Visit note: spraying contractor, own fleet

The customer sprays crops for hire, flies its own machines and pays for every repair. It wants a folding six-rotor crop sprayer airframe for 16 L of liquid, with pump and flight electronics, but without rotor units and battery. It needs 300 a year at no more than €1,800 each.

**What it must fit**
- Rotor units: 1.15 kg each, up to 150 N of thrust, rotor circle 785 mm. Each clamps on a plain round end of 40 mm, 60 mm long, with its axis 24 mm beyond that end. They draw 17 A each in hover and 60 A for 10 s.
- Battery: 44.4 V, 6.1 kg, 172 x 236 x 116 mm, changed at every landing.
- Nozzle lines: 8 mm tube, 4 L/min in all.

**What it must do**
- Folded and bare of rotor units, fit 1.2 x 1.1 m on a pickup's bed, and 0.65 m of height.
- Fold and unfold by hand, in gloves, with no tools and nothing to drop in the crop. Folded arms must stay put with the truck on a 15° slope, rotor units fitted.
- Weigh no more than 8.5 kg with pump and electronics.
- Take a 4 g landing with a full tank.
- Take a 50 N sideways shove at the end of an arm; people steer the machine by its arms when they carry it.
- Live with spray chemicals, dust, sun and a daily hose-down.

**Repairs**
Broken arms and bent landing gear are their main costs. They want a damaged arm changed at the field's edge within half an hour, with ordinary keys, and gear parts sold singly.

How it is made, and by whom, is up to us.

The designer's answer:

**Where to break the arm**

The rotor circles settle the span. With six arms 60° apart, neighbouring rotors are as far from each other as from the centre. I put them at 825 mm, which leaves 40 mm between circles of 785 mm. The tubes then end at 801 mm, so the open frame spans 1,602 mm and must fold.

A drop-down hinge is the obvious choice, but lift then acts straight on its latch. With an upright pivot the thrust runs parallel to the pivot and has no moment about it, so I fold in plan. Each outer arm swings 120° and lies along the side of the hexagon that the hinges form. That fixes the hinge's radius within limits. At 400 mm, the side is 400 mm long but the outer arm reaches 425 mm to its rotor axis, and hits the next hinge. At 600 mm the folded frame is about 1.27 m wide. I take 498 mm, which gives 1,066 x 962 mm.

At full thrust the hinge carries 150 N x 327 mm = 49 N m. An over-centre latch would put about 1.1 kN on one hook, across a 44 mm joint. I prefer a captive sleeve that slides over the joint and screws onto an M50 x 2 thread. It pulls the fork's two ears against the shoulders of the tongue, above and below, so the 6 mm pivot screw is spared the bending. It slides 21 mm freely and then takes five and a half turns. An O-ring in its tail adds drag, and a stop ring keeps it on the arm.

Three disc springs press a friction lining in the pivot with 660 N. The lining alone gives 0.4 x 660 N x 4.55 mm = 1.2 N m. A folded arm with its rotor needs about 1.05 N m on a 15° slope.

**Two thin plates instead of one thick one**

At the root of a side arm, thrust makes 150 N x 681 mm = 102 N m. A single 4 mm plate, even with 100 mm of width at work, would see 380 MPa. Two 2 mm plates 50 mm apart carry the same moment as a push and a pull of about 2 kN. A moulded one-piece body would do it too, but it needs large tools and can't be mended in pieces. At 300 a year and €1,800, plates routed from sheet win.

Between the plates, split clamps sawn and milled from one extruded aluminium profile hold the tubes. Their halves close on each other with a bore of 39.92 mm, so the bolts nip the 40 mm tube by 0.08 mm and no more. The lower halves stay on their plate when an arm is freed from above.

The arms are 40 mm tube with a 1.5 mm wall. The section modulus is 1,683 mm³, so the root sees 61 MPa. Phenolic laminate would suit the price aim, but with its modulus of about 8 GPa a side arm's tip would rise some 59 mm at full thrust. So plates and tubes are carbon-epoxy, with at least 60 GPa along the tubes, which brings the rise down to about 8 mm. Wet carbon eats bare aluminium, so all aluminium that touches it is anodised.

For the sideways shove, four extruded struts tie each side arm to its two neighbours, 305 mm from the centre. If a diagonal arm's root gave no help, 50 N at its end would put 50 x 605 / 109 = 277 N across the collar, or 320 N along the strut. The lugs spread that over two screws, one on each side of the strut's line.

**Hanging 16 litres without trusting plastic threads**

The tank sits under the body with the battery in a bay on top, near the centre. Rotational moulding suits a hollow HDPE part of this size and number; a blow mould would cost more than the run can repay. The easy way to hang it is on threaded inserts, but those would carry the payload in a creeping plastic. Instead, four aluminium hangers pass through moulded tubes in the tank, with 3 mm of room for mould scatter. They end in 30 mm seats, on which the tank rests. Inserts hold only the battery plate, pump, meter and a lead clip.

The hangers hang from two rails of 24 x 1.2 mm tube, which also carry the body and stand on the legs. In a 4 g landing at about 39 kg, each leg takes 380 N on average, and the front ones rather more, as the full tank's centre lies forward. If the skids gave no help, the rail would bend by 380 N x 157 mm, less about 9 N m for the body and gear outside the hangers. That leaves 51 N m, or about 205 MPa at the hanger holes. That is close to the 240 MPa at which 6061-T6 may yield, and the front legs' extra load and the holes' notches come on top. The leg, 22 x 0.9 mm, sees about 104 MPa in its bend on the same terms.

I weigh a welded gear against a bolted one. Welding is lighter at the joints, but one bent leg would scrap a whole frame. So the legs are bent tube, and they meet the rails in gravity-cast elbows. Cast clamps hold the cross tubes. At 600 to 1,200 castings a year, a permanent mould with sand cores fits better than pressure die casting.

The battery goes in from the rear. There is 125 mm between its plate and the body. The 116 mm pack is lifted over 7 mm rear stops and lies against 18 mm front stops, under two straps.

**Leads, spray and covers**

Hover draws 6 x 17 A plus 3.4 A for the pump, about 105 A. Full thrust draws 6 x 60 A plus the pump's 3.4 A, or 363.4 A for 10 s. A plug with 8 mm contacts, good for 120 A and peaks of 360 A, would fall just short. I take one with 10 mm contacts, rated at 150 A, and at 400 A for 10 s. It sits in a bent aluminium bracket beside the battery's way in. Two 16 mm² leads go to screw terminals on a power board between the arm roots. Each rotor's leads run inside the tube and pass the hinge between two cheeks 10 mm apart, so folding bends them round the pivot and doesn't pinch them. The compass stands on a 36 mm mast between the front arms, away from the battery's leads.

Canopy and lower shell are vacuum-formed, because forming tools are cheap at this number. Plain ABS turns brittle in the sun, so the sheet is ABS with an ASA cap layer on the outside, which costs a little more. Rubber seals close the arm ports. The pump is a bought diaphragm unit of 5 L/min. It hangs under the tank with a flow meter and a drip stop, and a three-way cock also drains the tank.

**Putting it together and taking it apart**

Hinge halves are bonded to their tubes, and the arms are finished on the bench. They are laid into the lower clamps and closed in by the top plate. Tank, hangers and rails form a second unit, and two end frames of legs a third. The cross clamps are pinched only once the gear stands square.

To change an arm, the canopy and the access plate come off, then the lead plug, the collar and one retaining screw; four clamp bolts are slackened and the arm draws out. Because the joints are bonded, a broken tube takes its hinge half with it. That is my price for a joint without play.

**Check against the note**

- 16 L: about 17.9 L to the brim by estimate; to be measured.
- Folded size: met, 1,066 x 962 x 590 mm against 1,200 x 1,100 x 650 mm.
- 150 N per rotor: met on paper for tubes and plates. A side arm's tip rises 150 N x (681 mm)³ / (3 x 60,000 MPa x 33,700 mm⁴) = 8 mm at full thrust. The tube's root sees 61 MPa, and I estimate 80 MPa in the plates with one rotor pulling alone; both are under a third of the 300 MPa that I ask of the carbon-epoxy. How tight a gloved hand must turn the sleeve to keep the hinge closed against 49 N m has still to be worked out. Hinge and bonded joints are to be tested under this load before the first flight.
- 8.5 kg: missed. I estimate 10.1 kg; the excess lies mostly in root clamps, cast fittings, shells and screws. To lose 1.6 kg would take more than half of their weight, so hinges, sleeves and tank must be lightened too, with the strength of all worked out again; if that isn't enough, I must ask the buyer whether a heavier frame will do.
- 4 g landing: to be tested. The rail has little in hand at its holes; its stress over the front legs must be worked out first, and its wall thickened if it yields.
- 50 N shove: to be tested.
- No tools, no loose parts: met. The sleeve is smooth outside, so its grip in gloves is to be tested.
- 15° slope: 1.2 N m against 1.05 N m on paper; to be tested with a worn lining.
- Rotor mount: met, with over 200 mm of plain 40 mm tube for the 60 mm needed and 40 mm between the rotor circles.
- Battery: fits once in place, with 2 mm of play at each end, but it passes over the rear stops with less than 1 mm to spare under the heads of the shell's screws. The tank's mould scatter can use that up, so the bay must be made deeper; quick changes are to be tested.
- Supply: met at the main plug, open at the rotors' plugs. Hover draws about 105 A of the plug's 150 A, and full thrust 363.4 A of the 400 A that it bears for 10 s, which leaves 9%. The buyer's batteries need the matching plug. The screw terminals are rated at 360 A for 30 s, and 10 s at 363.4 A heats them about a third as much. The rotors' plugs are rated at 60 A peak, just what a rotor draws; their maker must confirm that for 10 s, or larger ones go in. The rotor line has no fuse, since a blown one would drop the aircraft, and there is no wired stop; the pilot disarms by radio.
- Nozzle lines: the 8 mm outlet is met; the pump is rated 5 L/min against the 4 needed, to be tested with the nozzles. But its rating starts at 44 V, and a 44.4 V pack sinks below that as it empties, so I need a pump with a lower limit.
- Chemicals, dust and hose-down: to be tested.
- Sun: met for canopy and lower shell, by the ASA cap layer on their sheet. The tank's HDPE and the bare epoxy of the arm tubes are to be tested in it.
- Arm change in half an hour: to be timed. Hex keys of 2, 2.5 and 3 mm and a 7 mm spanner do it.
- Gear parts sold singly: met; rails and skids come with their bonded end plugs.
- €1,800: not costed. Routed plates, formed shells, the rotationally moulded tank and shared extrusions serve it. Carbon-epoxy doesn't, as it costs more than phenolic laminate; the price has to be worked out with it.

The model below still has its full weight, the shallow battery bay and the pump that needs 44 V; all three must be settled before the frame is sold.

design.py (build123d, millimetres) builds the pieces and their assembly, and ends with product, the parts list, where each made piece names the folder of its shop programs. Part 1 of 3:

FILE: design.py
"""Folding airframe of a 16 L six-rotor crop sprayer, as it is sold: without rotor units and battery. The filler end, +y, is the front."""
import functools
import math
from itertools import accumulate

from build123d import *


# ---- Holes
CLEAR = {3: 3.4, 4: 4.5, 5: 5.5}
LEAD_IN = 0.5
DRAFT = math.tan(math.radians(0.6))  # of moulded bores

# ---- Arms; x runs outward along an arm
ARM_Z = 500  # height of the arms' axes
ARM_ANGLES = [0, 60, 120, 180, 240, 300]
TUBE_D = 40  # seat of a 40 mm motor mount; the tube comes ground to 0.04
TUBE_WALL = 1.5
SOCKET_BORE = TUBE_D + 0.3  # room for a bond line of 0.15, which glass beads in the epoxy keep even
ROOT_R = 74  # inner end of the inner tube
PIVOT_R, PIVOT_OFFSET, FOLD = 498, 14, 120
PIVOT_D = 6

# ---- Fixed hinge half; x from the pivot
HINGE_D, HINGE_BACK, HINGE_NOSE = 44, -70, 10
THREAD_D, THREAD_PITCH, THREAD_FROM, THREAD_TO = 50, 2, -18, -3.5
CHAMBER_D, INNER_END, WEB_BACK, FORK_FLOOR, FORK_RELIEF = 38.5, -24, -12.5, -9.5, -15.5
FORK_LOW, FORK_HIGH = -8.5, 8.8  # the ears' faces: the tongue rests on its lining, and has 0.8 of room over it
EAR_R, PIVOT_SEAT, PIVOT_SPOT = 11, 11.2, 10.5
PIVOT_SHOULDER, PIVOT_BUSH_D, PIVOT_BUSH_L = 20, 8, 5  # the screw's head presses the disc springs through a bush in the upper ear
DISC, DISC_COUNT, DISC_FREE, DISC_FITTED = (12.5, 6.2, 0.7), 3, 3, 2.3  # DIN 2093 A 12.5 in series, 660 N as fitted
LINING, LINING_SEAT, SEAT_PLAY, SEAT_GAP = (12, 6.2, 1.5), 1, 0.2, 7  # lining and springs lie captive in seats of the tongue, which open at its side
LEAD_BUNG_X, LEAD_BUNG_HOLE = -100, 9.5  # shuts the inner tube round the leads' heat-shrink sleeve
LEAD_BORE, LEAD_BORE_Y = 30, -3  # way of the motor leads
HINGE_BOLT_X, SPOT_DEPTH, SPOT_D = -55, 0.4, 10

# ---- Moving hinge half, sleeve and outer tube; x from the pivot
TONGUE_END, TONGUE_T, CHEEK_GAP = -9, 16, 10
SHOULDER_BEVEL = 0.8  # where the bevel that clears the fixed half starts, beyond the pivot
MOVING_D, MOVING_END = 43.9, 84
COLLAR_D, COLLAR_FROM, COLLAR_TO = 47, 26, 29
POCKET_D, POCKET_FLOOR, OUTER_START = 37, 13.5, 17
WINDOW_FROM, WINDOW_TO, WINDOW_R = -14, 8, 4.5
PIN_X, PIN_D, PIN_L, PIN_HOLE = 45, 4, 43, 4.1  # bonded in with the tube, under the sleeve and short of its O-ring's way
OUTER_END = 303
SLEEVE_D, SLEEVE_MOUTH, SLEEVE_CONE, SLEEVE_NECK, SLEEVE_BEAD = 57, 17.5, 66, 76, 80
NECK_D, BEAD_D, STOP_RING_L = 48.5, 52, 4
RING_THREAD, RING_PITCH, RING_RELIEF = 43, 0.75, 1.2  # the stop ring unscrews, so that the sleeve comes off for cleaning and a new O-ring
THREAD_EASE, RING_EASE = 0.3, 0.15  # the male threads for sleeve and stop ring are cut so far under size (8e and 6e), which leaves room for the anodising
SLEEVE_THREAD_L, SLEEVE_RELIEF_D, SLEEVE_BORE, LOCK_TRAVEL = 13.5, 54, 44, 32
ORING_X, ORING_CORD, ORING_GROOVE_D, ORING_GROOVE_W = 81.5, 1.5, 46.4, 2
GREASE_FROM, GREASE_TO, GREASE_D = 64, 71, 49.5  # a grease room between the sleeve's two guide lands
BUNG_X, BUNG_T, BUNG_D = 272, 6, 37.6  # parks the motor plug inside the tube

# ---- Collars and struts; x from the centre, z from the arm's axis
COLLAR_R, COLLAR_BOLT_Y, COLLAR_HALF = 305, 26.5, 31
SADDLE_FROM, SADDLE_TO, SADDLE_D, SADDLE_TOP, SADDLE_EAR = 278, 310, 44, -0.5, 4
STRAP_W, STRAP_D, STRAP_FOOT, STRAP_EAR = 9, 43, 0, 5
LUG_SCREW_R = 291
STRUT_PIN = (286, 43.5)  # the upright bolt at a strut's end
STRUT_W, STRUT_H, STRUT_WALL, STRUT_GROOVE_Y, STRUT_GROOVE = 20, 9, 1.2, 5.6, 1  # height and wall
STRUT_WEB_Y, STRUT_WEB = 2.4, 1  # two webs bear the upright bolt
STRUT_OVER, STRUT_CROSS = 14, 8  # its end and its cross bolt, beyond the upright bolt
LUG_T, LUG_CHEEK, LUG_MOUTH, LUG_EDGE = 4, 3, 8, 22.5
LUG_Z = SADDLE_TOP - SADDLE_EAR
STRUT_SPAN = 2 * (STRUT_PIN[0] * math.sin(math.radians(30)) - STRUT_PIN[1] * math.cos(math.radians(30)))
STRUT_SIDES = [(0, 1), (1, -1), (2, 1), (3, -1), (3, 1), (4, -1), (5, 1), (0, -1)]  # arm and side of each lug

# ---- Centre body
PLATE_T, PLATE_GAP = 2, 50
BOTTOM_Z, TOP_Z = ARM_Z - PLATE_GAP / 2 - PLATE_T, ARM_Z + PLATE_GAP / 2  # the plates' undersides
PLATE_SIDE = [(76, 193), (129, 162), (170, 132), (170, 116), (153.5, 84)]
PLATE_TONGUE = [(9, 275.5), (13, 240), (30, 226)]
PLATE_WAIST = [(150, 84), (34, 176)]  # where the top plate is narrower
END_WINDOW = [(9, 108), (32, 150), (32, 188)]
TOP_WINDOW = [(9, 108), (32, 146), (32, 160)]
SIDE_WINDOW = [(92, 42), (138, 42), (138, 98), (108, 112), (82, 68)]
VENT_D, ACCESS_R, ACCESS_GAP = 76, 66, 0.6
ACCESS_SLOT, ACCESS_SLOT_Y = (34, 12), 38
CLAMP_W, CLAMP_T, CLAMP_BOLT_Y, CLAMP_WEB, CLAMP_CORNER = 56, 8, 24, 1.5, 5.5
CLAMP_BORE = TUBE_D - 0.08  # the halves close on each other, so that the bolts can't squeeze the tube further
CLAMP_PIN = (6, 4.5, 8)  # ISO 13337; two round the outer bolts locate the halves, and share the shear with the closed faces
CLAMP_EYE = (16.6, 19.4, 6)  # y, z and size of the holes that lighten a clamp
CLAMP_INNER_R, SIDE_SPAN, DIAGONAL_SPAN = 88, 56, 108  # a clamp's inner bridge, and from there to its outer one
SIDE_ARMS, DIAGONAL_ARMS = (0, 3), (1, 2, 4, 5)
STOP_R = ROOT_R - 1.5
POST_R, POST_THREAD_L, STANDOFF_L = 58, 9, 8
BOARD_R, BOARD_T = 62, 2  # it lifts out through the top plate's opening
BOARD_Z = BOTTOM_Z + PLATE_T + STANDOFF_L
POST_L = TOP_Z - BOARD_Z - BOARD_T
SOCKET_R = 40  # pads of the motor sockets
PUMP_SOCKET, AUX_SOCKET, SIGNAL_SOCKET = (-19, -19), (-22, 9), (0, 29)
FEED_ANGLE, TERMINAL_R, TERMINAL_SIDE = 330, 20, 8.5  # the battery's leads come in between two arms, on both sides of a spacer post
TERMINAL, TERMINAL_H, TERMINAL_PINS, TERMINAL_PITCH, TERMINAL_HOLE = 9, 10, 4, 2.54, 1.5
MAIN_LEAD_D, LOOM_D, CABLE_LUG = 8.5, 6, (10, 2, 28)  # 16 mm2 silicone lead; the pump's leads in their sleeve; a lug's width, palm and reach
XT60_W, XT60_H, XT60_L, XT60_NOSE, XT60_GRIP, XT60_PITCH = 15.5, 8.3, 16.35, 7.5, 8, 7.2  # AMASS XT60I
XT30, XT30_H, XT30_PITCH, XH8, XH8_H = (10.2, 5.2), 10.5, 5, (22.4, 5.75), 7  # AMASS XT30 and JST XH
BUNG_HOLE = (XT60_H - 0.6, XT60_W - 0.6, 1)
CANOPY_POSTS = [(148.5, 50), (-148.5, 50), (148.5, -50), (-148.5, -50), (0, 270.6), (0, -270.6)]
CANOPY_POST_D, CANOPY_POST_HEAD, CANOPY_POST_HEAD_L = 7, 14, 8
EAR_POST_D, EAR_POST_BORE, EAR_SPIGOT, EAR_SPIGOT_L = 8, 4.2, 5.8, 1.8  # its spigot stands in the bottom plate
BRACKET_X = 120  # plugs and leads lie beside the battery's way
GROMMET_R, GROMMET_HOLE, GROMMET_BORE = 139, 24, 20
GROMMET_WAYS = [(-2.5, 5, MAIN_LEAD_D), (-2.5, -5, MAIN_LEAD_D), (6, 0, LOOM_D)]  # the shell's grommet fits each lead
BRACKET_T, BRACKET_W, BRACKET_FROM, BRACKET_FACE, BRACKET_DROP = 2, 52, -144, -174, 63
BRACKET_TAIL_W, BRACKET_TAIL_L, BRACKET_ROUND = 25, 35, 3  # a tail runs past the rail mount to a third standoff, which takes the plug's push and pull
BRACKET_SCREW, MAIN_PLUG_Z, MAIN_PLUG, MAIN_PLUG_SCREW_X = (15, -150), 436, (28, 15), 20
MAIN_CONTACT_D, MAIN_CONTACT_PITCH = 10, 14
PANEL_SOCKET_Z, PANEL_SOCKET_D, PANEL_SOCKET_L, PANEL_PLUG_L = 413, 13, 14, 42  # SP13, seven poles

# ---- Canopy and lower shell
CANOPY_WALL, CANOPY_Z, ROOF_Z, ROOF_Y, ROOF_R = 1.45, 495, 590, 30, 1250  # heights
CANOPY_RIBS = [  # x and y at the rim, x and y where the flank would rise above the roof
    (0, 282, 0, 143), (30, 281, 10, 143), (50, 273, 19, 141), (64, 255, 27, 139), (75, 237, 36, 136), (103, 210, 48, 127), (127, 183, 58, 114),
    (152, 156, 67, 101), (176, 138, 74, 88), (184, 123, 79, 78), (174, 102, 85, 68), (164, 76, 93, 52), (160, 50, 100, 34), (161, 0, 109, -6),
    (160, -50, 116, -52), (167, -87, 120, -90), (181, -114, 121, -117), (184, -132, 122, -136), (177, -159, 123, -158), (162, -180, 124, -172),
    (152, -192, 120, -179), (128, -222, 99, -198), (92, -258, 65, -225), (68, -276, 49, -231), (38, -281, 29, -230), (0, -282, 0, -229)]
CANOPY_SIDE = [(0, CANOPY_Z), (1, 512), (2, 530), (2.5, 536), (3, 538)]  # inset from the rim, and height
CANOPY_SWEEP = (0.65, 0.42)  # the flank lies low at first and rises to the crease
SHELL_WALL, SHELL_Z, FLOOR_Z = 1.6, 505, BOTTOM_Z - STANDOFF_L
SHELL_SIDE = [(2.3, SHELL_Z), (3, 491), (3.7, 477), (4.2, 467), (5.2, 463), (12, 460)]
FORM_SKIRT = 5  # the forming tools run this far past the rim
PORT_D = 46
SEAL_W, SEAL_H, SEAL_T, SEAL_NECK, SEAL_SKEW = 68, 54, 2.5, 7, 18
SEAL_R = [161, 228.5, 228.5, 161, 256.5, 256.5]

# ---- Landing gear
RAIL_X, RAIL_Z, RAIL_D, RAIL_WALL = 187, 445, 24, 1.2  # height and wall
RAIL_SLEEVE_D, RAIL_SLEEVE_BORE, RAIL_SLEEVE_SEAT = 8, 5.2, 3  # passes both walls of the rail and stands in the mount: it bears the bolt's preload
RAIL_NIP, RAIL_WASHER = 0.1, (10, 5.3, 1)  # sleeves and hangers end this far under the rail's crown, so that the washer just nips it
KNEE_Y, SPLAY, RAKE = 181, 15, 21  # where rail and leg meet; the legs lean outward and lengthwise
LEG_D, LEG_WALL, LEG_START, LEG_BEND_R = 22, 0.9, 24, 60  # wall
CUSHION_D, CUSHION_Y, CUSHION_SIDES = 42, 220, 8
SKID_D, SKID_WALL, SKID_END = 20, 1, 256  # wall and ends
SKID_SEAT, SKID_SEAT_L = 20.3, 38  # the leg's foot is sized after bending
END_PLUG_L, END_PLUG_PLAY = 12, 0.3  # bonded into the ends of rails and skids, to take an M4 thread
SKID_SCREW_Y = SKID_END - END_PLUG_L / 2
PAD_D, PAD_WALL, PAD_L, PAD_Y = 26, 3.2, 26, 142
ELBOW_D, ELBOW_R, ELBOW_MOUTH, ELBOW_STOP, ELBOW_LEG = 30, 20, 41, 18, 75
ELBOW_CORE, ELBOW_PLAY, ELBOW_BOLT, ELBOW_SCREW, ELBOW_FLAT, ELBOW_FLAT_L = 20, 0.2, 45, 62, 14, 10  # core and the bolts' flats
ELBOW_RAIL_SCREW = ELBOW_STOP + END_PLUG_L / 2
CROSS_Z, CROSS_D, CROSS_WALL = 215, 16, 0.8  # height and wall
TEE_RING_D, TEE_RING_L, TEE_SOCKET_D, TEE_STOP, TEE_MOUTH, TEE_BOLT = 29, 28, 22, 15, 36, 28
TEE_EAR_W, TEE_EAR_L, TEE_EAR_TOP, TEE_SCREW_Z, TEE_SLIT = 10, 10, 23, 18.5, 1.5
MOUNT_Y, MOUNT_T, MOUNT_FILLET, MOUNT_SCREWS = 134, 10, 4, (132, 152)  # close to the diagonal clamps, so that the plates bend little
MOUNT_OUTLINE = [(126, BOTTOM_Z), (126, 460), (164, 437), (177, 437), (183, 445), (183, 459), (158, 459), (158, BOTTOM_Z)]
MOUNT_WINDOW = (35, 14, 4.5)
MOUNT_SEAL, MOUNT_SEAL_HOLE, MOUNT_SEAL_T = (43, 20, 6), (31, 9, 0.5), 2  # it is stretched over a mount, and shuts the window round it
SLANT = (RAIL_Z - CUSHION_D / 2) / math.cos(math.radians(SPLAY))
SKID_X = RAIL_X + SLANT * math.sin(math.radians(SPLAY))
CROSS_ALONG = (RAIL_Z - CROSS_Z) / math.cos(math.radians(SPLAY)) / math.cos(math.radians(RAKE))
CROSS_X = RAIL_X + (RAIL_Z - CROSS_Z) * math.tan(math.radians(SPLAY))
CROSS_Y = KNEE_Y + CROSS_ALONG * math.sin(math.radians(RAKE))
TEE_SKEW = math.degrees(math.asin(math.sin(math.radians(SPLAY)) * math.cos(math.radians(RAKE))))
LEG_WAY = Vector(-math.sin(math.radians(RAKE)), math.cos(math.radians(RAKE)))  # in a corner's frame
LEG_OUT = Vector(-LEG_WAY.Y, LEG_WAY.X)
CORNERS = [(1, 1), (-1, 1), (1, -1), (-1, -1)]

# ---- Tank
TANK_WALL, TANK_ROUND = 3, 8
TANK_PLAN = [(69, 234), (150, 200), (211, 140), (211, -115), (150, -185)]
RIDGE_Z, BAY_Z, BELT_Z, KEEL_Z, NECK_Z, LEDGE_Z = 350, 336, 279, 201, 402, 320  # the mould parts at the ledges
TANK_FRONT_VIEW = [(60, KEEL_Z), (225, BELT_Z + 6), (225, RIDGE_Z - 33), (200, RIDGE_Z), (138, RIDGE_Z), (122, BAY_Z)]
TANK_SLOPES = [(-200, BELT_Z + 10), (-130, KEEL_Z - 5), (105, KEEL_Z - 5), (322, BELT_Z + 14)]
SHOULDER_FACET, SHOULDER_LEAN = 16, 37  # the sides' bevel runs on round the front shoulders
CAP_Y, FILLER_D, FILLER_MOUTH, FILLER_PITCH, BOWL_Z = 312, 145, 112, 6, 261  # neck and bowl
OUTLET, OUTLET_D, OUTLET_L, OUTLET_MOUTH, OUTLET_PITCH = (-33, 68), 40, 18, 16, 4
FILLER_CORE, OUTLET_CORE, RUN_OUT = 136, 34.6, 7.2  # the necks' coarse round threads are moulded on
FILLER_PLAY, OUTLET_PLAY, FILLER_PILOT, OUTLET_PILOT = 2, 1.4, 3.7, 5  # the necks lie so far under their size, for the scatter of two mouldings
CHANNEL, CHANNEL_Y, CHANNEL_DEPTH = (220, 32), 55, 3
HANGER_Y, HANGER_D, HANGER_BORE, HANGER_THREAD_L, HANGER_HOLE_Z, HANGER_LEAD = 84, 10, 4.2, 13, 20, 0.4
HANGER_EYE, HANGER_POCKET_R, POCKET_DRAFT, POCKET_ROUND, POCKET_EDGE = 14, 22, 3, 4, 6  # each hanger passes through a moulded tube, with 3 of float all round, to a ledge below
HANGER_SEAT, HANGER_WASHER, HANGER_PAD, PAD_SQUEEZE = (30, CLEAR[5], 2), (24, 8.4, 1.5), (24, 8.4, 3), 0.5  # the tank rests on the seats; the pads hold it down
BATTERY, BATTERY_PLAY = (172, 236, 116), 2  # the buyer's pack, which is lifted in over the rear stops; the stops stray with the tank's inserts
STOP_D, FRONT_STOP_H, REAR_STOP_H, STOP_FLOOR, STOP_SPOT = 18, 18, 7, 4, 8.5
TRAY_OUTLINE, TRAY_T, TRAY_HOLE, STRAP_X, BELT_W, BELT_T = [(76, 139), (106, 90)], 2, 7, 92, 20, 1.2
TRAY_SCREW = (60, (BATTERY[1] + STOP_D) / 2 + BATTERY_PLAY)
TRAY_SLOT, TRAY_SLOT_X, TRAY_SLOT_PITCH, STRAP_SLOT = (74, 13), 42, 22, (4, BELT_W + 1)
PUMP_Y, PUMP_SCREWS, PUMP_SCREW_Y, PUMP_PORT_Z, BARB_D, HOSE_D = -25, (-5, 45), 33, -36, 10, 14
METER_Y, METER, METER_SCREW_X, PUSH_IN, DRIP_STOP_L = -107, (26, 28), 19, (15, 8, 14), 34
COCK_D, COCK_L, COCK_PLUG_D, COCK_LEVER = 20, 17, 14, (6, 24, 5)
SCREEN_D, SCREEN_L, SCREEN_FLANGE = 15, 32, (19.2, 1.6)
CAP_D, CAP_T, CAP_SKIRT, CAP_LOBES, CAP_SCALLOP, CAP_SCALLOP_R = 153, 4.6, 22, 12, 2, 32
CAP_RING, CAP_HUB, CAP_SPOKE, CAP_RECESS, CAP_SLOPE, CAP_BUTTON, CAP_ANGLE = 127, 46, 14, 2.4, 35, 27, 48
VENT_HOLE, VALVE_D, VALVE_L = 3, 8, 6
GASKET_D, GASKET_BORE, GASKET_T, GASKET_SQUEEZE = FILLER_D + 0.3, 121, 4, 1.2  # soft closed-cell sponge on a land 4 wide: about 70 N squeeze it
DRAIN_GASKET_D, DRAIN_GASKET_BORE, DRAIN_GASKET_T, DRAIN_SQUEEZE = OUTLET_D + 0.3, 19, 2, 0.3
STRAINER_D, STRAINER_FLANGE, STRAINER_DEPTH, STRAINER_LEAN, STRAINER_WALL, STRAINER_RIB = 110, 119, 28, 2, 1.4, 5
DRAIN_WALL, DRAIN_SKIRT, DRAIN_BOSS, DRAIN_BOSS_L, DRAIN_THREAD, DRAIN_PITCH = 2.8, 16, 18, 8.3, 12, 1.25
KEEL_CLIP, CLIP_BORE, CLIP_T, CLIP_W, CLIP_REACH = (36, -108, KEEL_Z), 6.4, 0.8, 9.5, 10  # holds the pump's leads
CAP_Z = NECK_Z + GASKET_T - GASKET_SQUEEZE
DRAIN_Z = KEEL_Z - OUTLET_L - DRAIN_GASKET_T + DRAIN_SQUEEZE
HANGERS = [(sx * RAIL_X, sy * HANGER_Y) for sx, sy in CORNERS]
TRAY_INSERT, PUMP_INSERT = (4, 5.6, 8, 9, 1), (3, 4, 6, 6, 0.8)  # thread, hole and length of the heat-set inserts, and the flush flange that plate or foot bears on; none carries the payload
FOOT_T, PUMP_WASHER = 3, (9, 3.2, 0.8)  # pump and meter have feet with 4.5 holes: M3 screws under wide washers leave 1.5 of play for the tank's scatter
INSERTS = {  # places, the way that the mouths face, and size
    "Tray insert": ([(sx * TRAY_SCREW[0], sy * TRAY_SCREW[1], BAY_Z) for sx, sy in CORNERS], 1, TRAY_INSERT),
    "Pump insert": ([(x, PUMP_Y + s * PUMP_SCREW_Y, KEEL_Z) for x in PUMP_SCREWS for s in (1, -1)] + [(OUTLET[0] + s * METER_SCREW_X, METER_Y, KEEL_Z) for s in (1, -1)] + [KEEL_CLIP], -1, PUMP_INSERT)}

# ---- Avionics
CONTROLLER, POWER_MODULE, RECEIVER, GNSS_D, GNSS_H, MODULE_R = (72, 46, 16), (38, 28, 12), (36, 26, 11), 52, 14, 116
MAST_Y, MAST_L = 122, 36  # the compass stands under the roof, midway between the front arms and far from the battery's leads
PORT_H, PORT_PLUG, PORT_DEPTH, PORT_GRIP = 6, (9, 4), 5, 3  # the controller's keyed sockets

LOW = (Align.CENTER, Align.CENTER, Align.MIN)
HIGH = (Align.CENTER, Align.CENTER, Align.MAX)


# ======== Helpers
def polar(r, angle, side=0.0):
    """The point r along a line at that angle, and side to the left of it."""
    c, s = math.cos(math.radians(angle)), math.sin(math.radians(angle))
    return r * c - side * s, r * s + side * c


def face_of(points, plane=Plane.XY):
    return plane * Face(Wire.make_polygon([Vector(*p) for p in points]))


def both_sides(half):
    return [*half, *((-x, y) for x, y in reversed(half))]


def both_ends(half):
    return [*half, *((x, -y) for x, y in reversed(half))]


def on(point, way):
    """A place at the point whose z axis looks along way."""
    return Location(Plane(Vector(point), z_dir=Vector(way)))


def bore(point, way, d, depth):
    return Solid.make_cylinder(d / 2, depth, Plane(Vector(point), z_dir=Vector(way)))


def taper(point, way, d, depth):
    """A moulded hole, which narrows from its mouth by the draft."""
    return Solid.make_cone(d / 2, d / 2 - DRAFT * depth, depth, Plane(Vector(point), z_dir=Vector(way)))


def holes_of(rows):
    return [bore(p - w, w, d, depth + 1) for p, w, d, depth in rows]


def drilled(point, way, d, depth):
    """A blind hole that ends in the drill's point."""
    tip = d / 2 / math.tan(math.radians(59))
    return on(point, way) * Solid.revolve(face_of([(0, -1), (d / 2, -1), (d / 2, depth), (0, depth + tip)], Plane.XZ), 360, Axis.Z)


def tapped(point, way, d, pitch, depth):
    """A blind thread, and the drilled hole that runs three pitches further."""
    return bore(Vector(point) - Vector(way), way, d, depth + 1) + drilled(point, way, d - pitch, depth + 3 * pitch)


# ======== Arms
INNER_L = PIVOT_R + INNER_END - ROOT_R
OUTER_L = OUTER_END - OUTER_START
RING_END = MOVING_END + STOP_RING_L
PIVOT_HEAD_Z = FORK_LOW + PIVOT_SHOULDER
DISC_FLOOR = PIVOT_HEAD_Z - PIVOT_BUSH_L - DISC_FITTED
FIXED_OUTSIDE = [(HINGE_BACK, HINGE_D / 2 - LEAD_IN), (HINGE_BACK + LEAD_IN, HINGE_D / 2), (THREAD_FROM, HINGE_D / 2), (THREAD_FROM, THREAD_D / 2 - 1.3), (THREAD_FROM + 1.3, THREAD_D / 2),
                 (THREAD_TO - 1.3, THREAD_D / 2), (THREAD_TO, THREAD_D / 2 - 1.3), (THREAD_TO, HINGE_D / 2), (HINGE_NOSE - LEAD_IN, HINGE_D / 2), (HINGE_NOSE, HINGE_D / 2 - LEAD_IN)]
FIXED_INSIDE = [(HINGE_BACK, SOCKET_BORE / 2 + LEAD_IN), (HINGE_BACK + LEAD_IN, SOCKET_BORE / 2), (INNER_END, SOCKET_BORE / 2), (INNER_END, CHAMBER_D / 2), (WEB_BACK, CHAMBER_D / 2)]
MOVING_OUTSIDE = [(TONGUE_END, MOVING_D / 2 - LEAD_IN), (TONGUE_END + LEAD_IN, MOVING_D / 2), (COLLAR_FROM - 1.5, MOVING_D / 2), (COLLAR_FROM, COLLAR_D / 2), (COLLAR_TO, COLLAR_D / 2),
                  (COLLAR_TO, MOVING_D / 2), (MOVING_END - 1.2, MOVING_D / 2), (MOVING_END, RING_THREAD / 2), (MOVING_END, RING_THREAD / 2 - 0.5), (MOVING_END + RING_RELIEF, RING_THREAD / 2 - 0.5),
                  (MOVING_END + RING_RELIEF, RING_THREAD / 2), (RING_END - LEAD_IN, RING_THREAD / 2), (RING_END, RING_THREAD / 2 - LEAD_IN)]
MOVING_INSIDE = [(RING_END, SOCKET_BORE / 2 + 0.3), (RING_END - 0.3, SOCKET_BORE / 2), (OUTER_START, SOCKET_BORE / 2), (OUTER_START, POCKET_D / 2)]
SLEEVE_SHOULDER = COLLAR_TO + LOCK_TRAVEL
SLEEVE_OUTSIDE = [(SLEEVE_MOUTH, SLEEVE_D / 2 - 0.3), (SLEEVE_MOUTH + 0.3, SLEEVE_D / 2), (SLEEVE_CONE, SLEEVE_D / 2), (SLEEVE_NECK, NECK_D / 2), (SLEEVE_BEAD, NECK_D / 2),
                  (SLEEVE_BEAD, BEAD_D / 2), (MOVING_END - 0.3, BEAD_D / 2), (MOVING_END, BEAD_D / 2 - 0.3)]
SLEEVE_INSIDE = [(SLEEVE_MOUTH, THREAD_D / 2 + 0.3), (SLEEVE_MOUTH + 0.3, THREAD_D / 2), (SLEEVE_MOUTH + SLEEVE_THREAD_L, THREAD_D / 2), (SLEEVE_MOUTH + SLEEVE_THREAD_L, SLEEVE_RELIEF_D / 2),
                 (SLEEVE_SHOULDER, SLEEVE_RELIEF_D / 2), (SLEEVE_SHOULDER, SLEEVE_BORE / 2 + 0.3), (SLEEVE_SHOULDER + 0.3, SLEEVE_BORE / 2),
                 (GREASE_FROM, SLEEVE_BORE / 2), (GREASE_FROM, GREASE_D / 2), (GREASE_TO, GREASE_D / 2), (GREASE_TO, SLEEVE_BORE / 2),
                 (ORING_X - ORING_GROOVE_W / 2, SLEEVE_BORE / 2), (ORING_X - ORING_GROOVE_W / 2, ORING_GROOVE_D / 2), (ORING_X + ORING_GROOVE_W / 2, ORING_GROOVE_D / 2),
                 (ORING_X + ORING_GROOVE_W / 2, SLEEVE_BORE / 2), (MOVING_END, SLEEVE_BORE / 2)]
TONGUE_SEATS = [(DISC[0] + SEAT_PLAY, DISC_FLOOR, 1), (LINING[0] + SEAT_PLAY, LINING_SEAT - TONGUE_T / 2, -1)]
BEVEL_Y = PIVOT_OFFSET + SHOULDER_BEVEL
SHOULDER_LINE = [(HINGE_NOSE, -30), (HINGE_NOSE, BEVEL_Y), (HINGE_NOSE + 12 * math.tan(math.radians(FOLD - 90)), BEVEL_Y + 12)]


def make_inner_tube():
    with BuildPart() as tube:
        with BuildSketch(Plane.YZ):
            Circle(TUBE_D / 2)
            Circle(TUBE_D / 2 - TUBE_WALL, mode=Mode.SUBTRACT)
        extrude(amount=INNER_L)
        add(bore((CLAMP_INNER_R - ROOT_R, 0, 0), (0, 0, 1), CLEAR[3], TUBE_D), mode=Mode.SUBTRACT)
        with Locations((PIVOT_R + HINGE_BOLT_X - ROOT_R, 0, 0)):
            Hole(CLEAR[4] / 2)
    return tube.part


def make_outer_tube():
    with BuildPart() as tube:
        with BuildSketch(Plane.YZ):
            Circle(TUBE_D / 2)
            Circle(TUBE_D / 2 - TUBE_WALL, mode=Mode.SUBTRACT)
        extrude(amount=OUTER_L)
        with Locations((PIN_X - OUTER_START, 0, 0)):
            Hole(PIN_HOLE / 2)
    return tube.part


def make_fixed_half():
    with BuildPart() as half:
        revolve(face_of([*FIXED_OUTSIDE, (HINGE_NOSE, 0), (WEB_BACK, 0), *reversed(FIXED_INSIDE)]), Axis.X)
        add(bore((WEB_BACK, LEAD_BORE_Y, 0), (1, 0, 0), LEAD_BORE, 30), mode=Mode.SUBTRACT)
        # the fork, deeper on the pivot's side, where the tongue swings in
        fork = face_of([(FORK_FLOOR, -30), (20, -30), (20, 30), (FORK_RELIEF, 30), (FORK_RELIEF, 0), (FORK_FLOOR, 0)], Plane.XY.offset(FORK_LOW))
        extrude(fork, FORK_HIGH - FORK_LOW, dir=(0, 0, 1), mode=Mode.SUBTRACT)
        with BuildSketch():
            with Locations((HINGE_NOSE - EAR_R, PIVOT_OFFSET - 1)):
                Rectangle(EAR_R + 2, EAR_R + 2, align=Align.MIN)
                Circle(EAR_R, mode=Mode.SUBTRACT)
            # a flat on the thread lets the folded sleeve pass
            with Locations((THREAD_FROM, HINGE_D / 2)):
                Rectangle(THREAD_TO - THREAD_FROM, 6, align=Align.MIN)
        extrude(amount=THREAD_D, both=True, mode=Mode.SUBTRACT)
        add(bore((0, PIVOT_OFFSET, PIVOT_SEAT), (0, 0, 1), PIVOT_SPOT, 20), mode=Mode.SUBTRACT)
        add(bore((0, PIVOT_OFFSET, 0), (0, 0, 1), PIVOT_BUSH_D, 20), mode=Mode.SUBTRACT)
        add(bore((0, PIVOT_OFFSET, 0), (0, 0, -1), 5, 25), mode=Mode.SUBTRACT)
        with Locations((HINGE_BOLT_X, 0, 0)):
            Hole(CLEAR[4] / 2)
        for s in (1, -1):
            add(bore((HINGE_BOLT_X, 0, s * (HINGE_D / 2 - SPOT_DEPTH)), (0, 0, s), SPOT_D, 2), mode=Mode.SUBTRACT)
    return half.part


def make_moving_half():
    with BuildPart() as half:
        revolve(face_of([(TONGUE_END, 0), *MOVING_OUTSIDE, *MOVING_INSIDE, (POCKET_FLOOR, POCKET_D / 2), (POCKET_FLOOR, 0)]), Axis.X)
        for s in (1, -1):
            step = face_of([*SHOULDER_LINE, (TONGUE_END - 1, SHOULDER_LINE[-1][1]), (TONGUE_END - 1, -30)], Plane.XY.offset(s * TONGUE_T / 2))
            extrude(step, 20, dir=(0, 0, s), mode=Mode.SUBTRACT)
            extrude(face_of([(TONGUE_END - 1, s * (TONGUE_T / 2 - LEAD_IN - 1)), (TONGUE_END + LEAD_IN + 1, s * (TONGUE_T / 2 + 1)), (TONGUE_END - 1, s * (TONGUE_T / 2 + 1))], Plane.XZ), 30, both=True, mode=Mode.SUBTRACT)
        # the leads pass between the tongue's two cheeks, beside its solid eye
        with BuildSketch(Plane.YZ.offset(HINGE_NOSE)):
            with Locations((WINDOW_TO, 0)):
                RectangleRounded(MOVING_D, CHEEK_GAP, WINDOW_R, align=(Align.MAX, Align.CENTER))
        extrude(amount=-30, mode=Mode.SUBTRACT)
        for d, floor, side in TONGUE_SEATS:
            with BuildSketch(Plane.XY.offset(floor)), Locations((0, PIVOT_OFFSET)):
                Circle(d / 2)
                Rectangle(SEAT_GAP, d, align=(Align.CENTER, Align.MIN))
            extrude(amount=side * TONGUE_T, mode=Mode.SUBTRACT)
        with BuildSketch(Plane.YZ.offset(HINGE_NOSE)):
            with Locations(((WINDOW_FROM + WINDOW_TO) / 2, 0)):
                RectangleRounded(WINDOW_TO - WINDOW_FROM, CHEEK_GAP, WINDOW_R)
        extrude(amount=POCKET_FLOOR - HINGE_NOSE, mode=Mode.SUBTRACT)
        with Locations((0, PIVOT_OFFSET, 0)):
            Hole(PIVOT_D / 2)
        with Locations((PIN_X, 0, 0)):
            Hole(PIN_HOLE / 2)
    return half.part


def make_cross_pin():
    with BuildPart() as pin:
        Cylinder(PIN_D / 2, PIN_L)
    return pin.part


def make_lock_sleeve():
    with BuildPart() as sleeve:
        revolve(face_of([*SLEEVE_OUTSIDE, *reversed(SLEEVE_INSIDE)]), Axis.X)
    return sleeve.part


def make_stop_ring():
    with BuildPart() as ring:
        with BuildSketch(Plane.YZ):
            Circle(BEAD_D / 2)
            Circle(RING_THREAD / 2, mode=Mode.SUBTRACT)
        extrude(amount=STOP_RING_L)
        chamfer(ring.faces().sort_by(Axis.X)[-1].outer_wire().edges(), LEAD_IN)
    return ring.part


def make_plug_bung():
    with BuildPart() as bung:
        with BuildSketch():
            Circle(BUNG_D / 2)
            RectangleRounded(*BUNG_HOLE, mode=Mode.SUBTRACT)
        extrude(amount=BUNG_T)
    return bung.part


def make_lead_bung():
    return flat_ring(BUNG_D, LEAD_BUNG_HOLE, BUNG_T)


def seal_plane(skew, x):
    """The plane of a seal's flange, which lies askew on the diagonal arms."""
    return Plane((x, 0, 0), x_dir=(0, 0, 1), z_dir=(*polar(1, skew), 0))


def make_arm_seal(skew=0):
    with BuildPart() as seal:
        with BuildSketch(Plane.YZ.offset(-30)):
            Ellipse(SEAL_W / 2 * math.cos(math.radians(skew)), SEAL_H / 2)
        extrude(amount=60)
        split(bisect_by=seal_plane(skew, 0))
        add(bore((-30, 0, 0), (1, 0, 0), PORT_D + 0.2, 60))
        split(bisect_by=seal_plane(skew, -SEAL_NECK))
        split(bisect_by=seal_plane(skew, SEAL_T), keep=Keep.BOTTOM)
        add(bore((-30, 0, 0), (1, 0, 0), TUBE_D - 1, 60), mode=Mode.SUBTRACT)
    return seal.part


def make_skew_seal():
    return make_arm_seal(SEAL_SKEW)


# ======== Collars and struts
def half_collar(d, foot, ear):
    """A half ring on the arm with two ears, seen along the arm."""
    with BuildSketch() as half:
        Circle(d / 2)
        with Locations((0, foot)):
            Rectangle(2 * COLLAR_HALF, ear, align=(Align.CENTER, Align.MIN))
        split(bisect_by=Plane.XZ.offset(-foot), keep=Keep.BOTTOM)
        fillet([v for v in half.vertices() if abs(v.Y - foot - ear) < 1e-3 and abs(v.X) < d / 2], 1.5)
        Circle(TUBE_D / 2, mode=Mode.SUBTRACT)
    return half.sketch


def make_collar_saddle():
    with BuildPart() as saddle:
        extrude(Plane.YZ.offset(SADDLE_FROM - COLLAR_R) * half_collar(SADDLE_D, -SADDLE_TOP, SADDLE_EAR).rotate(Axis.Z, 180), SADDLE_TO - SADDLE_FROM, dir=(1, 0, 0))
        with GridLocations(0, 2 * COLLAR_BOLT_Y, 1, 2):
            Hole(CLEAR[4] / 2)
        with Locations(*[(LUG_SCREW_R - COLLAR_R, s * COLLAR_BOLT_Y) for s in (1, -1)]):
            Hole(3 / 2)
    return saddle.part


def make_collar_strap():
    with BuildPart() as strap:
        extrude(Plane.YZ * half_collar(STRAP_D, STRAP_FOOT, STRAP_EAR), STRAP_W / 2, both=True)
        fillet(strap.edges().filter_by(Axis.Z).filter_by(lambda e: abs(e.center().Y) > COLLAR_HALF - 0.1), 4)
        with GridLocations(0, 2 * COLLAR_BOLT_Y, 1, 2):
            Hole(CLEAR[4] / 2)
    return strap.part


def in_lug(r, y):
    """A point of the arm's frame in the lug's, whose x runs along the strut toward the arm."""
    x, side = polar(r - STRUT_PIN[0], 60, y - STRUT_PIN[1])
    return x, side


LUG_HALF = STRUT_W / 2 + LUG_CHEEK
LUG_HOLES = [((0, 0), CLEAR[4]), (in_lug(COLLAR_R, COLLAR_BOLT_Y), CLEAR[4]), (in_lug(LUG_SCREW_R, COLLAR_BOLT_Y), CLEAR[3])]
LUG_CHEEK_END = STRUT_OVER - 1.5


def make_strut_lug():
    with BuildPart() as lug:
        with BuildSketch() as plan:
            Polygon((-LUG_MOUTH, LUG_HALF), (-LUG_MOUTH, -LUG_HALF), (STRUT_OVER, -LUG_HALF), in_lug(SADDLE_FROM + 4, LUG_EDGE), in_lug(SADDLE_TO, LUG_EDGE), (25, LUG_HALF), align=None)
            fillet(plan.vertices(), 1.5)
        extrude(amount=-LUG_T - STRUT_H)
        with BuildSketch(Plane.XY.offset(-LUG_T)):
            Rectangle(80, STRUT_W + 0.2)
            with Locations((LUG_CHEEK_END, 0)):
                Rectangle(40, 60, align=(Align.MIN, Align.CENTER))
        extrude(amount=-STRUT_H, mode=Mode.SUBTRACT)
        for place, d in LUG_HOLES:
            with Locations(place):
                Hole(d / 2)
        add(bore((STRUT_CROSS, -20, -LUG_T - STRUT_H / 2), (0, 1, 0), CLEAR[3], 40), mode=Mode.SUBTRACT)
    return lug.part


def make_strut_lug_mirrored():
    with BuildPart() as lug:
        add(mirror(make_strut_lug(), Plane.XZ, mode=Mode.PRIVATE))
    return lug.part


def strut_section(wall=0.0):
    """The strut's ribbed outline, or with wall its hollow."""
    w, h, edge, flare = STRUT_W / 2 - wall, STRUT_H / 2 - wall, 1 - wall / 2, wall / 2
    quarter = [(w, h - edge), (w - edge, h), (STRUT_GROOVE_Y + 1.5 + flare, h), (STRUT_GROOVE_Y + 0.5 + flare, h - STRUT_GROOVE), (STRUT_GROOVE_Y - 0.5 - flare, h - STRUT_GROOVE), (STRUT_GROOVE_Y - 1.5 - flare, h)]
    return both_ends(both_sides(quarter))


def strut_profile():
    with BuildSketch() as profile:
        Polygon(*strut_section(), align=None)
        Polygon(*strut_section(STRUT_WALL), align=None, mode=Mode.SUBTRACT)
        with GridLocations(2 * STRUT_WEB_Y + STRUT_WEB, 0, 2, 1):
            Rectangle(STRUT_WEB, STRUT_H - 2 * STRUT_GROOVE)
    return profile.sketch


def make_strut():
    with BuildPart() as strut:
        with BuildSketch(Plane.YZ):
            add(strut_profile())
        extrude(amount=STRUT_SPAN / 2 + STRUT_OVER, both=True)
        with GridLocations(STRUT_SPAN, 0, 2, 1):
            Hole(CLEAR[4] / 2)
        with Locations(Plane.XZ), GridLocations(STRUT_SPAN + 2 * STRUT_CROSS, 0, 2, 1):
            Hole(CLEAR[3] / 2)
    return strut.part


# ======== Centre body
CLAMP_BOLTS = [polar(CLAMP_INNER_R + x, a, s * CLAMP_BOLT_Y) for k, a in enumerate(ARM_ANGLES) for x in (0, SIDE_SPAN if k in SIDE_ARMS else DIAGONAL_SPAN) for s in (1, -1)]
POSTS = [polar(POST_R, a + 30) for a in ARM_ANGLES]
MOUNT_INNER, MOUNT_OUTER = ([(sx * x, sy * MOUNT_Y) for sx, sy in CORNERS] for x in MOUNT_SCREWS)
BRACKET_HOLES = [(s * BRACKET_SCREW[0], BRACKET_SCREW[1] + y) for s, y in ((1, 0), (-1, 0), (-1, BRACKET_TAIL_L))]
BRACKET_SCREWS = [(BRACKET_X + x, y) for x, y in BRACKET_HOLES]
GROMMET = polar(GROMMET_R, FEED_ANGLE)
TERMINALS = [polar(TERMINAL_R, FEED_ANGLE, s * TERMINAL_SIDE) for s in (1, -1)]  # minus, plus: this way round, the feed's field at the compass opposes that of the motor plugs
BOTTOM_HOLES = {CLEAR[3]: POSTS + CANOPY_POSTS + BRACKET_SCREWS, CLEAR[4]: CLAMP_BOLTS + MOUNT_OUTER, EAR_SPIGOT + 0.1: MOUNT_INNER}
TOP_HOLES = {CLEAR[3]: [polar(r, a) for r in (STOP_R, CLAMP_INNER_R) for a in ARM_ANGLES], CLEAR[4]: [*CLAMP_BOLTS, *MOUNT_INNER, (0, MAST_Y)], 9: MOUNT_OUTER}
TRAY_HOLES = {TRAY_HOLE: [(sx * TRAY_SCREW[0], sy * TRAY_SCREW[1]) for sx, sy in CORNERS]}  # wide for M4: the tank's inserts stray
ACCESS_HOLES = {CLEAR[3]: POSTS}


def rounded_face(points, radius):
    face = face_of(points)
    face = face if face.normal_at().Z > 0 else -face
    return face.fillet_2d(radius, face.vertices())


def drill_all(holes):
    return [bore((*p, -1), (0, 0, 1), d, TRAY_T + 2) for d, places in holes.items() for p in places]


def make_bottom_plate():
    with BuildPart() as plate:
        with BuildSketch():
            add(rounded_face(both_sides(both_ends(PLATE_TONGUE + PLATE_SIDE)), 6))
            for s in (1, -1):
                add(rounded_face(both_sides([(x, s * y) for x, y in END_WINDOW]), 6), mode=Mode.SUBTRACT)
            Circle(VENT_D / 2, mode=Mode.SUBTRACT)
            with Locations(GROMMET):
                Circle(GROMMET_HOLE / 2, mode=Mode.SUBTRACT)
        extrude(amount=PLATE_T)
        add(drill_all(BOTTOM_HOLES), mode=Mode.SUBTRACT)
    return plate.part


def make_top_plate():
    with BuildPart() as plate:
        with BuildSketch():
            add(rounded_face(both_sides(both_ends([PLATE_WAIST[1], *PLATE_SIDE[:-1], PLATE_WAIST[0]])), 6))
            add(rounded_face(both_sides([(x, -y) for x, y in TOP_WINDOW]), 6), mode=Mode.SUBTRACT)
            for sx, sy in CORNERS:
                add(rounded_face([(sx * x, sy * y) for x, y in SIDE_WINDOW], 8), mode=Mode.SUBTRACT)
            add(rounded_face([polar(ACCESS_R, a) for a in range(15, 360, 30)], 6), mode=Mode.SUBTRACT)
        extrude(amount=PLATE_T)
        add(drill_all(TOP_HOLES), mode=Mode.SUBTRACT)
    return plate.part


def make_access_plate():
    with BuildPart() as plate:
        with BuildSketch():
            add(rounded_face([polar(ACCESS_R - ACCESS_GAP, a) for a in range(15, 360, 30)], 6))
            with GridLocations(0, 2 * ACCESS_SLOT_Y, 1, 2):
                RectangleRounded(*ACCESS_SLOT, 4, mode=Mode.SUBTRACT)
        extrude(amount=PLATE_T)
        add(drill_all(ACCESS_HOLES), mode=Mode.SUBTRACT)
    return plate.part


def clamp_profile(bore_d=CLAMP_BORE):
    with BuildSketch() as profile:
        Rectangle(CLAMP_W, PLATE_GAP / 2, align=(Align.CENTER, Align.MIN))
        Circle(bore_d / 2, mode=Mode.SUBTRACT)
        with Locations(*[(s * CLAMP_EYE[0], CLAMP_EYE[1]) for s in (1, -1)]):
            Circle(CLAMP_EYE[2] / 2, mode=Mode.SUBTRACT)
    return profile.sketch


def clamp_bolts(span):
    return [(x, s * CLAMP_BOLT_Y) for x in (0, span) for s in (1, -1)]


CLAMP_PIN_DEPTH = CLAMP_PIN[2] / 2 + 0.3


def root_clamp(span, upper):
    """Half a root clamp: two bridges that grip the tube, and two webs that carry its bending into the plates."""
    with BuildPart() as clamp:
        extrude(Plane.YZ.offset(-CLAMP_T / 2) * clamp_profile(), span + CLAMP_T, dir=(1, 0, 0))
        with BuildSketch(), Locations((span / 2, 0)):
            RectangleRounded(span - CLAMP_T, CLAMP_W - 2 * CLAMP_WEB, CLAMP_CORNER)
        extrude(amount=PLATE_GAP, mode=Mode.SUBTRACT)
        with Locations(*clamp_bolts(span)):
            Hole((CLEAR[4] if upper else 4) / 2)  # the lower half has M4 right through: it stays on its plate when the arm is freed from above
        add([drilled((*p, 0), (0, 0, 1), CLAMP_PIN[0], CLAMP_PIN_DEPTH) for p in clamp_bolts(span)[2:]], mode=Mode.SUBTRACT)
        if upper:
            Hole(3 / 2)  # M3 for the retaining screw
    return clamp.part


def make_upper_side_clamp():
    return root_clamp(SIDE_SPAN, True)


def make_lower_side_clamp():
    return root_clamp(SIDE_SPAN, False)


def make_upper_diagonal_clamp():
    return root_clamp(DIAGONAL_SPAN, True)


def make_lower_diagonal_clamp():
    return root_clamp(DIAGONAL_SPAN, False)


def make_ear_post():
    with BuildPart() as post:
        Cylinder(EAR_POST_D / 2, PLATE_GAP, align=LOW)
        Cylinder(EAR_SPIGOT / 2, EAR_SPIGOT_L, align=HIGH)
        chamfer(post.edges().sort_by(Axis.Z)[0], 0.3)
        Hole(EAR_POST_BORE / 2)
    return post.part


CANOPY_POST_L = (PLATE_GAP + CANOPY_POST_HEAD_L) / 2


def make_canopy_post():
    with BuildPart() as post:
        Cylinder(CANOPY_POST_D / 2, CANOPY_POST_L, align=LOW)
        with Locations((0, 0, PLATE_GAP / 2)):
            Cylinder(CANOPY_POST_HEAD / 2, CANOPY_POST_HEAD_L)
        add(tapped((0, 0, 0), (0, 0, 1), 3, 0.5, POST_THREAD_L), mode=Mode.SUBTRACT)
        add(bore((-10, 0, PLATE_GAP / 2), (1, 0, 0), 3, 20), mode=Mode.SUBTRACT)
    return post.part


def make_power_board():
    with BuildPart() as board:
        Cylinder(BOARD_R, BOARD_T, align=LOW)
        with Locations(*POSTS):
            Hole(3.2 / 2)
        with Locations(*[Pos(p) * Rot(0, 0, FEED_ANGLE) for p in TERMINALS]), GridLocations(TERMINAL_PITCH, TERMINAL_PITCH, TERMINAL_PINS, TERMINAL_PINS):
            Hole(TERMINAL_HOLE / 2)
        with Locations(*[polar(SOCKET_R, a, s * XT60_PITCH / 2) for a in ARM_ANGLES for s in (1, -1)]):
            Hole(2.7 / 2)
        with Locations(PUMP_SOCKET, AUX_SOCKET), GridLocations(XT30_PITCH, 0, 2, 1):
            Hole(1.8 / 2)
        with BuildSketch(), PolarLocations(SOCKET_R + 3.65, len(ARM_ANGLES)):
            SlotOverall(2, 1, rotation=90)
        extrude(amount=BOARD_T, mode=Mode.SUBTRACT)
    return board.part


BRACKET_Z = FLOOR_Z - SHELL_WALL  # its upper face

def make_plug_bracket():
    with BuildPart() as bracket:
        with BuildSketch(Plane.YZ) as section:
            inner, end = BRACKET_FACE + BRACKET_T, BRACKET_FROM + BRACKET_TAIL_L
            Polygon((end, 0), (BRACKET_FACE, 0), (BRACKET_FACE, -BRACKET_DROP), (inner, -BRACKET_DROP), (inner, -BRACKET_T), (end, -BRACKET_T), align=None)
            fillet(section.vertices().sort_by_distance((BRACKET_FACE, 0, 0))[0], 2 * BRACKET_T)
            fillet(section.vertices().sort_by_distance((inner, -BRACKET_T, 0))[0], BRACKET_T)
        extrude(amount=BRACKET_W / 2, both=True)
        with BuildSketch(), Locations((BRACKET_TAIL_W - BRACKET_W / 2, BRACKET_FROM)):
            Rectangle(BRACKET_W, BRACKET_TAIL_L, align=Align.MIN)
        extrude(amount=-BRACKET_T, mode=Mode.SUBTRACT)
        fillet(bracket.edges().filter_by(lambda e: abs(e.length - BRACKET_T) < 1e-6 and (e.center().Y > BRACKET_FROM - 0.1 or e.center().Z < 0.1 - BRACKET_DROP)), BRACKET_ROUND)
        with Locations(*BRACKET_HOLES):
            Hole(CLEAR[3] / 2)
        with BuildSketch(Plane.XZ.offset(-BRACKET_FACE)):
            with Locations((0, MAIN_PLUG_Z - BRACKET_Z)):
                RectangleRounded(MAIN_PLUG[0] + 0.6, MAIN_PLUG[1] + 0.6, 1)
                with GridLocations(2 * MAIN_PLUG_SCREW_X, 0, 2, 1):
                    Circle(CLEAR[3] / 2)
            with Locations((0, PANEL_SOCKET_Z - BRACKET_Z)):
                Circle(PANEL_SOCKET_D / 2 + 0.15)
        extrude(amount=-BRACKET_T, mode=Mode.SUBTRACT)
    return bracket.part


# ======== Canopy and lower shell
RIBS = CANOPY_RIBS + [(-x, y, -u, v) for x, y, u, v in CANOPY_RIBS[-2:0:-1]]
RIM = [Vector(x, y) for x, y, _, _ in RIBS]
CANOPY_SCREW_WAYS = [Vector(math.copysign(1, x), 0) if x else Vector(0, math.copysign(1, y)) for x, y in CANOPY_POSTS]


def side_of(k, rows):
    """Points over the rim's k-th point, each set in from it."""
    way = ((RIM[k] - RIM[k - 1]).normalized() + (RIM[(k + 1) % len(RIM)] - RIM[k]).normalized()).normalized()
    return [RIM[k] + Vector(way.Y * inset, -way.X * inset, z) for inset, z in rows]


def bezier(poles, t):
    n = len(poles) - 1
    return sum((p * (math.comb(n, k) * t ** k * (1 - t) ** (n - k)) for k, p in enumerate(poles)), Vector())


def skin(ribs, wall, count):
    """A smooth solid through curved ribs that stand round the rim; with wall, the room inside it, which runs past the rim."""
    knots = [0, *accumulate((b - a).length for a, b in zip(RIM, RIM[1:] + RIM[:1]))]
    up, wires = math.copysign(1, ribs[0][-1].Z - ribs[0][0].Z), []
    first = -FORM_SKIRT / abs(ribs[0][1].Z - ribs[0][0].Z) / (len(ribs[0]) - 1) if wall else 0
    for j in range(count):
        t = first + (1 - first) * j / (count - 1)
        row = [bezier(rib, t) for rib in ribs]
        edge = Edge.make_spline(row, periodic=True, parameters=knots)
        if wall:
            level, curve = sum(p.Z for p in row) / len(row), edge.geom_adaptor()
            for k, rib in enumerate(ribs):
                rise = (bezier(rib, t + 0.001) - row[k]).normalized()
                row[k] += Vector(curve.DN(knots[k], 1)).cross(rise).normalized() * (up * wall)
                if j in (0, count - 1):
                    row[k] += rise * ((level - up * wall - row[k].Z) / rise.Z)
            edge = Edge.make_spline(row, periodic=True, parameters=knots)
        wires.append(Wire([edge]))
    return Solid.make_loft(wires)


@functools.cache
def canopy_body(wall=0.0):
    ribs = []
    for k, (_, _, u, v) in enumerate(RIBS):
        side, top = side_of(k, CANOPY_SIDE), Vector(u, v, ROOF_Z + 4)
        flank = top - side[-1]
        ribs.append([*side, side[-1] + Vector(flank.X * CANOPY_SWEEP[0], flank.Y * CANOPY_SWEEP[0], flank.Z * CANOPY_SWEEP[1]), top])
    with BuildPart() as body:
        add(skin(ribs, wall, 15))
        with BuildSketch(Plane.YZ):
            with Locations((ROOF_Y, ROOF_Z - ROOF_R)):
                Circle(ROOF_R - wall)
        extrude(amount=250, both=True, mode=Mode.INTERSECT)
    return body.part


@functools.cache
def shell_body(wall=0.0):
    with BuildPart() as body:
        add(skin([side_of(k, SHELL_SIDE) for k in range(len(RIM))], wall, 13))
        split(bisect_by=Plane.XY.offset(FLOOR_Z - SHELL_WALL + wall))
    return body.part


RIM_HOLES = [*((Vector(*polar(r + 19, a), ARM_Z), -Vector(polar(1, a)), PORT_D, 42) for a, r in zip(ARM_ANGLES, SEAL_R)),  # the arms' ports, then the canopy screws
             *((Vector(*p, ARM_Z) + w * 14, -w, CLEAR[3], 10) for p, w in zip(CANOPY_POSTS, CANOPY_SCREW_WAYS))]


def make_canopy():
    with BuildPart() as canopy:
        add(canopy_body())
        add(canopy_body(CANOPY_WALL), mode=Mode.SUBTRACT)
        add(holes_of(RIM_HOLES), mode=Mode.SUBTRACT)
    return canopy.part


MOUNT_WINDOWS = [(sx * sum(MOUNT_SCREWS) / 2, sy * MOUNT_Y) for sx, sy in CORNERS]


def make_lower_shell():
    with BuildPart() as shell:
        add(shell_body())
        add(shell_body(SHELL_WALL), mode=Mode.SUBTRACT)
        add(holes_of(RIM_HOLES), mode=Mode.SUBTRACT)
        with BuildSketch(Plane.XY.offset(FLOOR_Z)):
            with Locations(*MOUNT_WINDOWS):
                RectangleRounded(*MOUNT_WINDOW)
            with Locations(*POSTS, *BRACKET_SCREWS):
                Circle(CLEAR[3] / 2)
            with Locations(GROMMET):
                Circle(GROMMET_HOLE / 2)
        extrude(amount=3, both=True, mode=Mode.SUBTRACT)
    return shell.part


def make_mount_seal():
    with BuildPart() as seal:
        with BuildSketch():
            RectangleRounded(*MOUNT_SEAL)
            RectangleRounded(*MOUNT_SEAL_HOLE, mode=Mode.SUBTRACT)
        extrude(amount=MOUNT_SEAL_T)
    return seal.part


# ======== Landing gear; in a corner's frame x runs along the rail toward the middle, y down the side frame
RAIL_HALF = KNEE_Y - ELBOW_STOP
SIDE_DOWN = Vector(math.sin(math.radians(SPLAY)), 0, -math.cos(math.radians(SPLAY)))
FOOT = LEG_WAY * (SLANT / LEG_WAY.Y)  # where leg and skid would meet
FOOT_TANGENT = LEG_BEND_R / math.tan(math.radians(90 - RAKE) / 2)
STUB_END = Vector(KNEE_Y - CUSHION_Y, SLANT)
LEG_BOLTS = [(LEG_WAY * ELBOW_BOLT, Vector(0, 0, 1)), (LEG_WAY * ELBOW_SCREW, LEG_OUT)]  # two bolts cross each leg at right angles
LEG_HOLES = [*((p + out * (LEG_D / 2), -out, CLEAR[4], LEG_D + 1) for p, out in LEG_BOLTS), (Vector(KNEE_Y - SKID_SCREW_Y, SLANT + LEG_D / 2), Vector(0, -1), CLEAR[4], 4)]
RAIL_BOLTS = [(Vector(0, s * y, 0) + out * (RAIL_D / 2), out) for y, out in ((HANGER_Y, Vector(0, 0, 1)), (MOUNT_Y, Vector(1, 0, 0))) for s in (1, -1)]
RAIL_HOLES = [*((p, -out, RAIL_SLEEVE_D + 0.1, RAIL_D + 1) for p, out in RAIL_BOLTS),
              *((p - out * RAIL_D, out, HANGER_D + 0.1, 4) for p, out in RAIL_BOLTS if out.Z),  # the hangers pass the lower wall at their full size
              *((Vector(0, s * (KNEE_Y - ELBOW_RAIL_SCREW), 0) + SIDE_DOWN * (RAIL_D / 2), -SIDE_DOWN, CLEAR[4], 4) for s in (1, -1))]
SKID_HOLES = [(Vector(0, s * SKID_SCREW_Y, 0) + SIDE_DOWN * (SKID_D / 2), -SIDE_DOWN, CLEAR[4], 4) for s in (1, -1)]
CROSS_HALF = CROSS_X - TEE_STOP
TEE_UP = Vector(*polar(1, 90 - TEE_SKEW))  # the leg's axis in a cross clamp's frame, whose x runs along the cross tube
TEE_ACROSS = Vector(TEE_UP.Y, -TEE_UP.X)


def corner(sx, sy):
    along, down = Vector(0, -sy, 0), Vector(sx * SIDE_DOWN.X, 0, SIDE_DOWN.Z)
    return Location(Plane((sx * RAIL_X, sy * KNEE_Y, RAIL_Z), x_dir=along, z_dir=along.cross(down)))


def tee(sx, sy):
    along = Vector(-sx, 0, 0)
    return Location(Plane((sx * CROSS_X, sy * CROSS_Y, CROSS_Z), x_dir=along, z_dir=along.cross(-way(corner(sx, sy), LEG_WAY))))


def at(frame, *point):
    return (frame * Pos(Vector(*point))).position


def way(frame, *direction):
    return at(frame, *direction) - frame.position


def plain_tube(d, wall, half, rows):
    with BuildPart() as tube:
        with BuildSketch(Plane.XZ):
            Circle(d / 2)
            Circle(d / 2 - wall, mode=Mode.SUBTRACT)
        extrude(amount=half, both=True)
        if rows:
            add(holes_of(rows), mode=Mode.SUBTRACT)
    return tube.part


def make_rail():
    return plain_tube(RAIL_D, RAIL_WALL, RAIL_HALF, RAIL_HOLES)


RAIL_SLEEVE_L = RAIL_D + RAIL_SLEEVE_SEAT - RAIL_NIP


def make_rail_sleeve():
    with BuildPart() as sleeve:
        Cylinder(RAIL_SLEEVE_D / 2, RAIL_SLEEVE_L, align=HIGH)
        chamfer(sleeve.edges().sort_by(Axis.Z)[0], 0.3)
        Hole(RAIL_SLEEVE_BORE / 2)
    return sleeve.part


RAIL_PLUG_D, SKID_PLUG_D = RAIL_D - 2 * RAIL_WALL - END_PLUG_PLAY, SKID_D - 2 * SKID_WALL - END_PLUG_PLAY


def end_plug(d):
    with BuildPart() as plug:
        Cylinder(d / 2, END_PLUG_L, rotation=(0, 90, 0))
        chamfer(plug.faces().sort_by(Axis.X)[-1].edges(), LEAD_IN)
        with Locations(Plane.XZ):
            Hole(4 / 2)
    return plug.part


def make_rail_plug():
    return end_plug(RAIL_PLUG_D)


def make_skid_plug():
    return end_plug(SKID_PLUG_D)


def make_skid():
    return plain_tube(SKID_D, SKID_WALL, SKID_END, SKID_HOLES)


def make_skid_pad():
    return plain_tube(PAD_D, PAD_WALL, PAD_L / 2, [])


CROSS_HOLES = [(Vector(0, s * (CROSS_X - TEE_BOLT), CROSS_D / 2), Vector(0, 0, -1), CLEAR[3], CROSS_D + 1) for s in (1, -1)]


def make_cross_tube():
    return plain_tube(CROSS_D, CROSS_WALL, CROSS_HALF, CROSS_HOLES)


def round_the_foot(start, d, bore_d, sides=0):
    with BuildPart() as tube:
        with BuildLine():
            FilletPolyline(start, FOOT, STUB_END, radius=LEG_BEND_R)
        with BuildSketch(Plane(start, x_dir=(0, 0, 1), z_dir=LEG_WAY)):
            if sides:
                RegularPolygon(d / 2, sides, rotation=180 / sides)
            else:
                Circle(d / 2)
            Circle(bore_d / 2, mode=Mode.SUBTRACT)
        sweep()
    return tube.part


def make_leg():
    with BuildPart() as leg:
        add(round_the_foot(LEG_WAY * LEG_START, LEG_D, LEG_D - 2 * LEG_WALL))
        add(holes_of([*LEG_HOLES, (STUB_END, Vector(-1, 0), SKID_SEAT, SKID_SEAT_L)]), mode=Mode.SUBTRACT)
    return leg.part
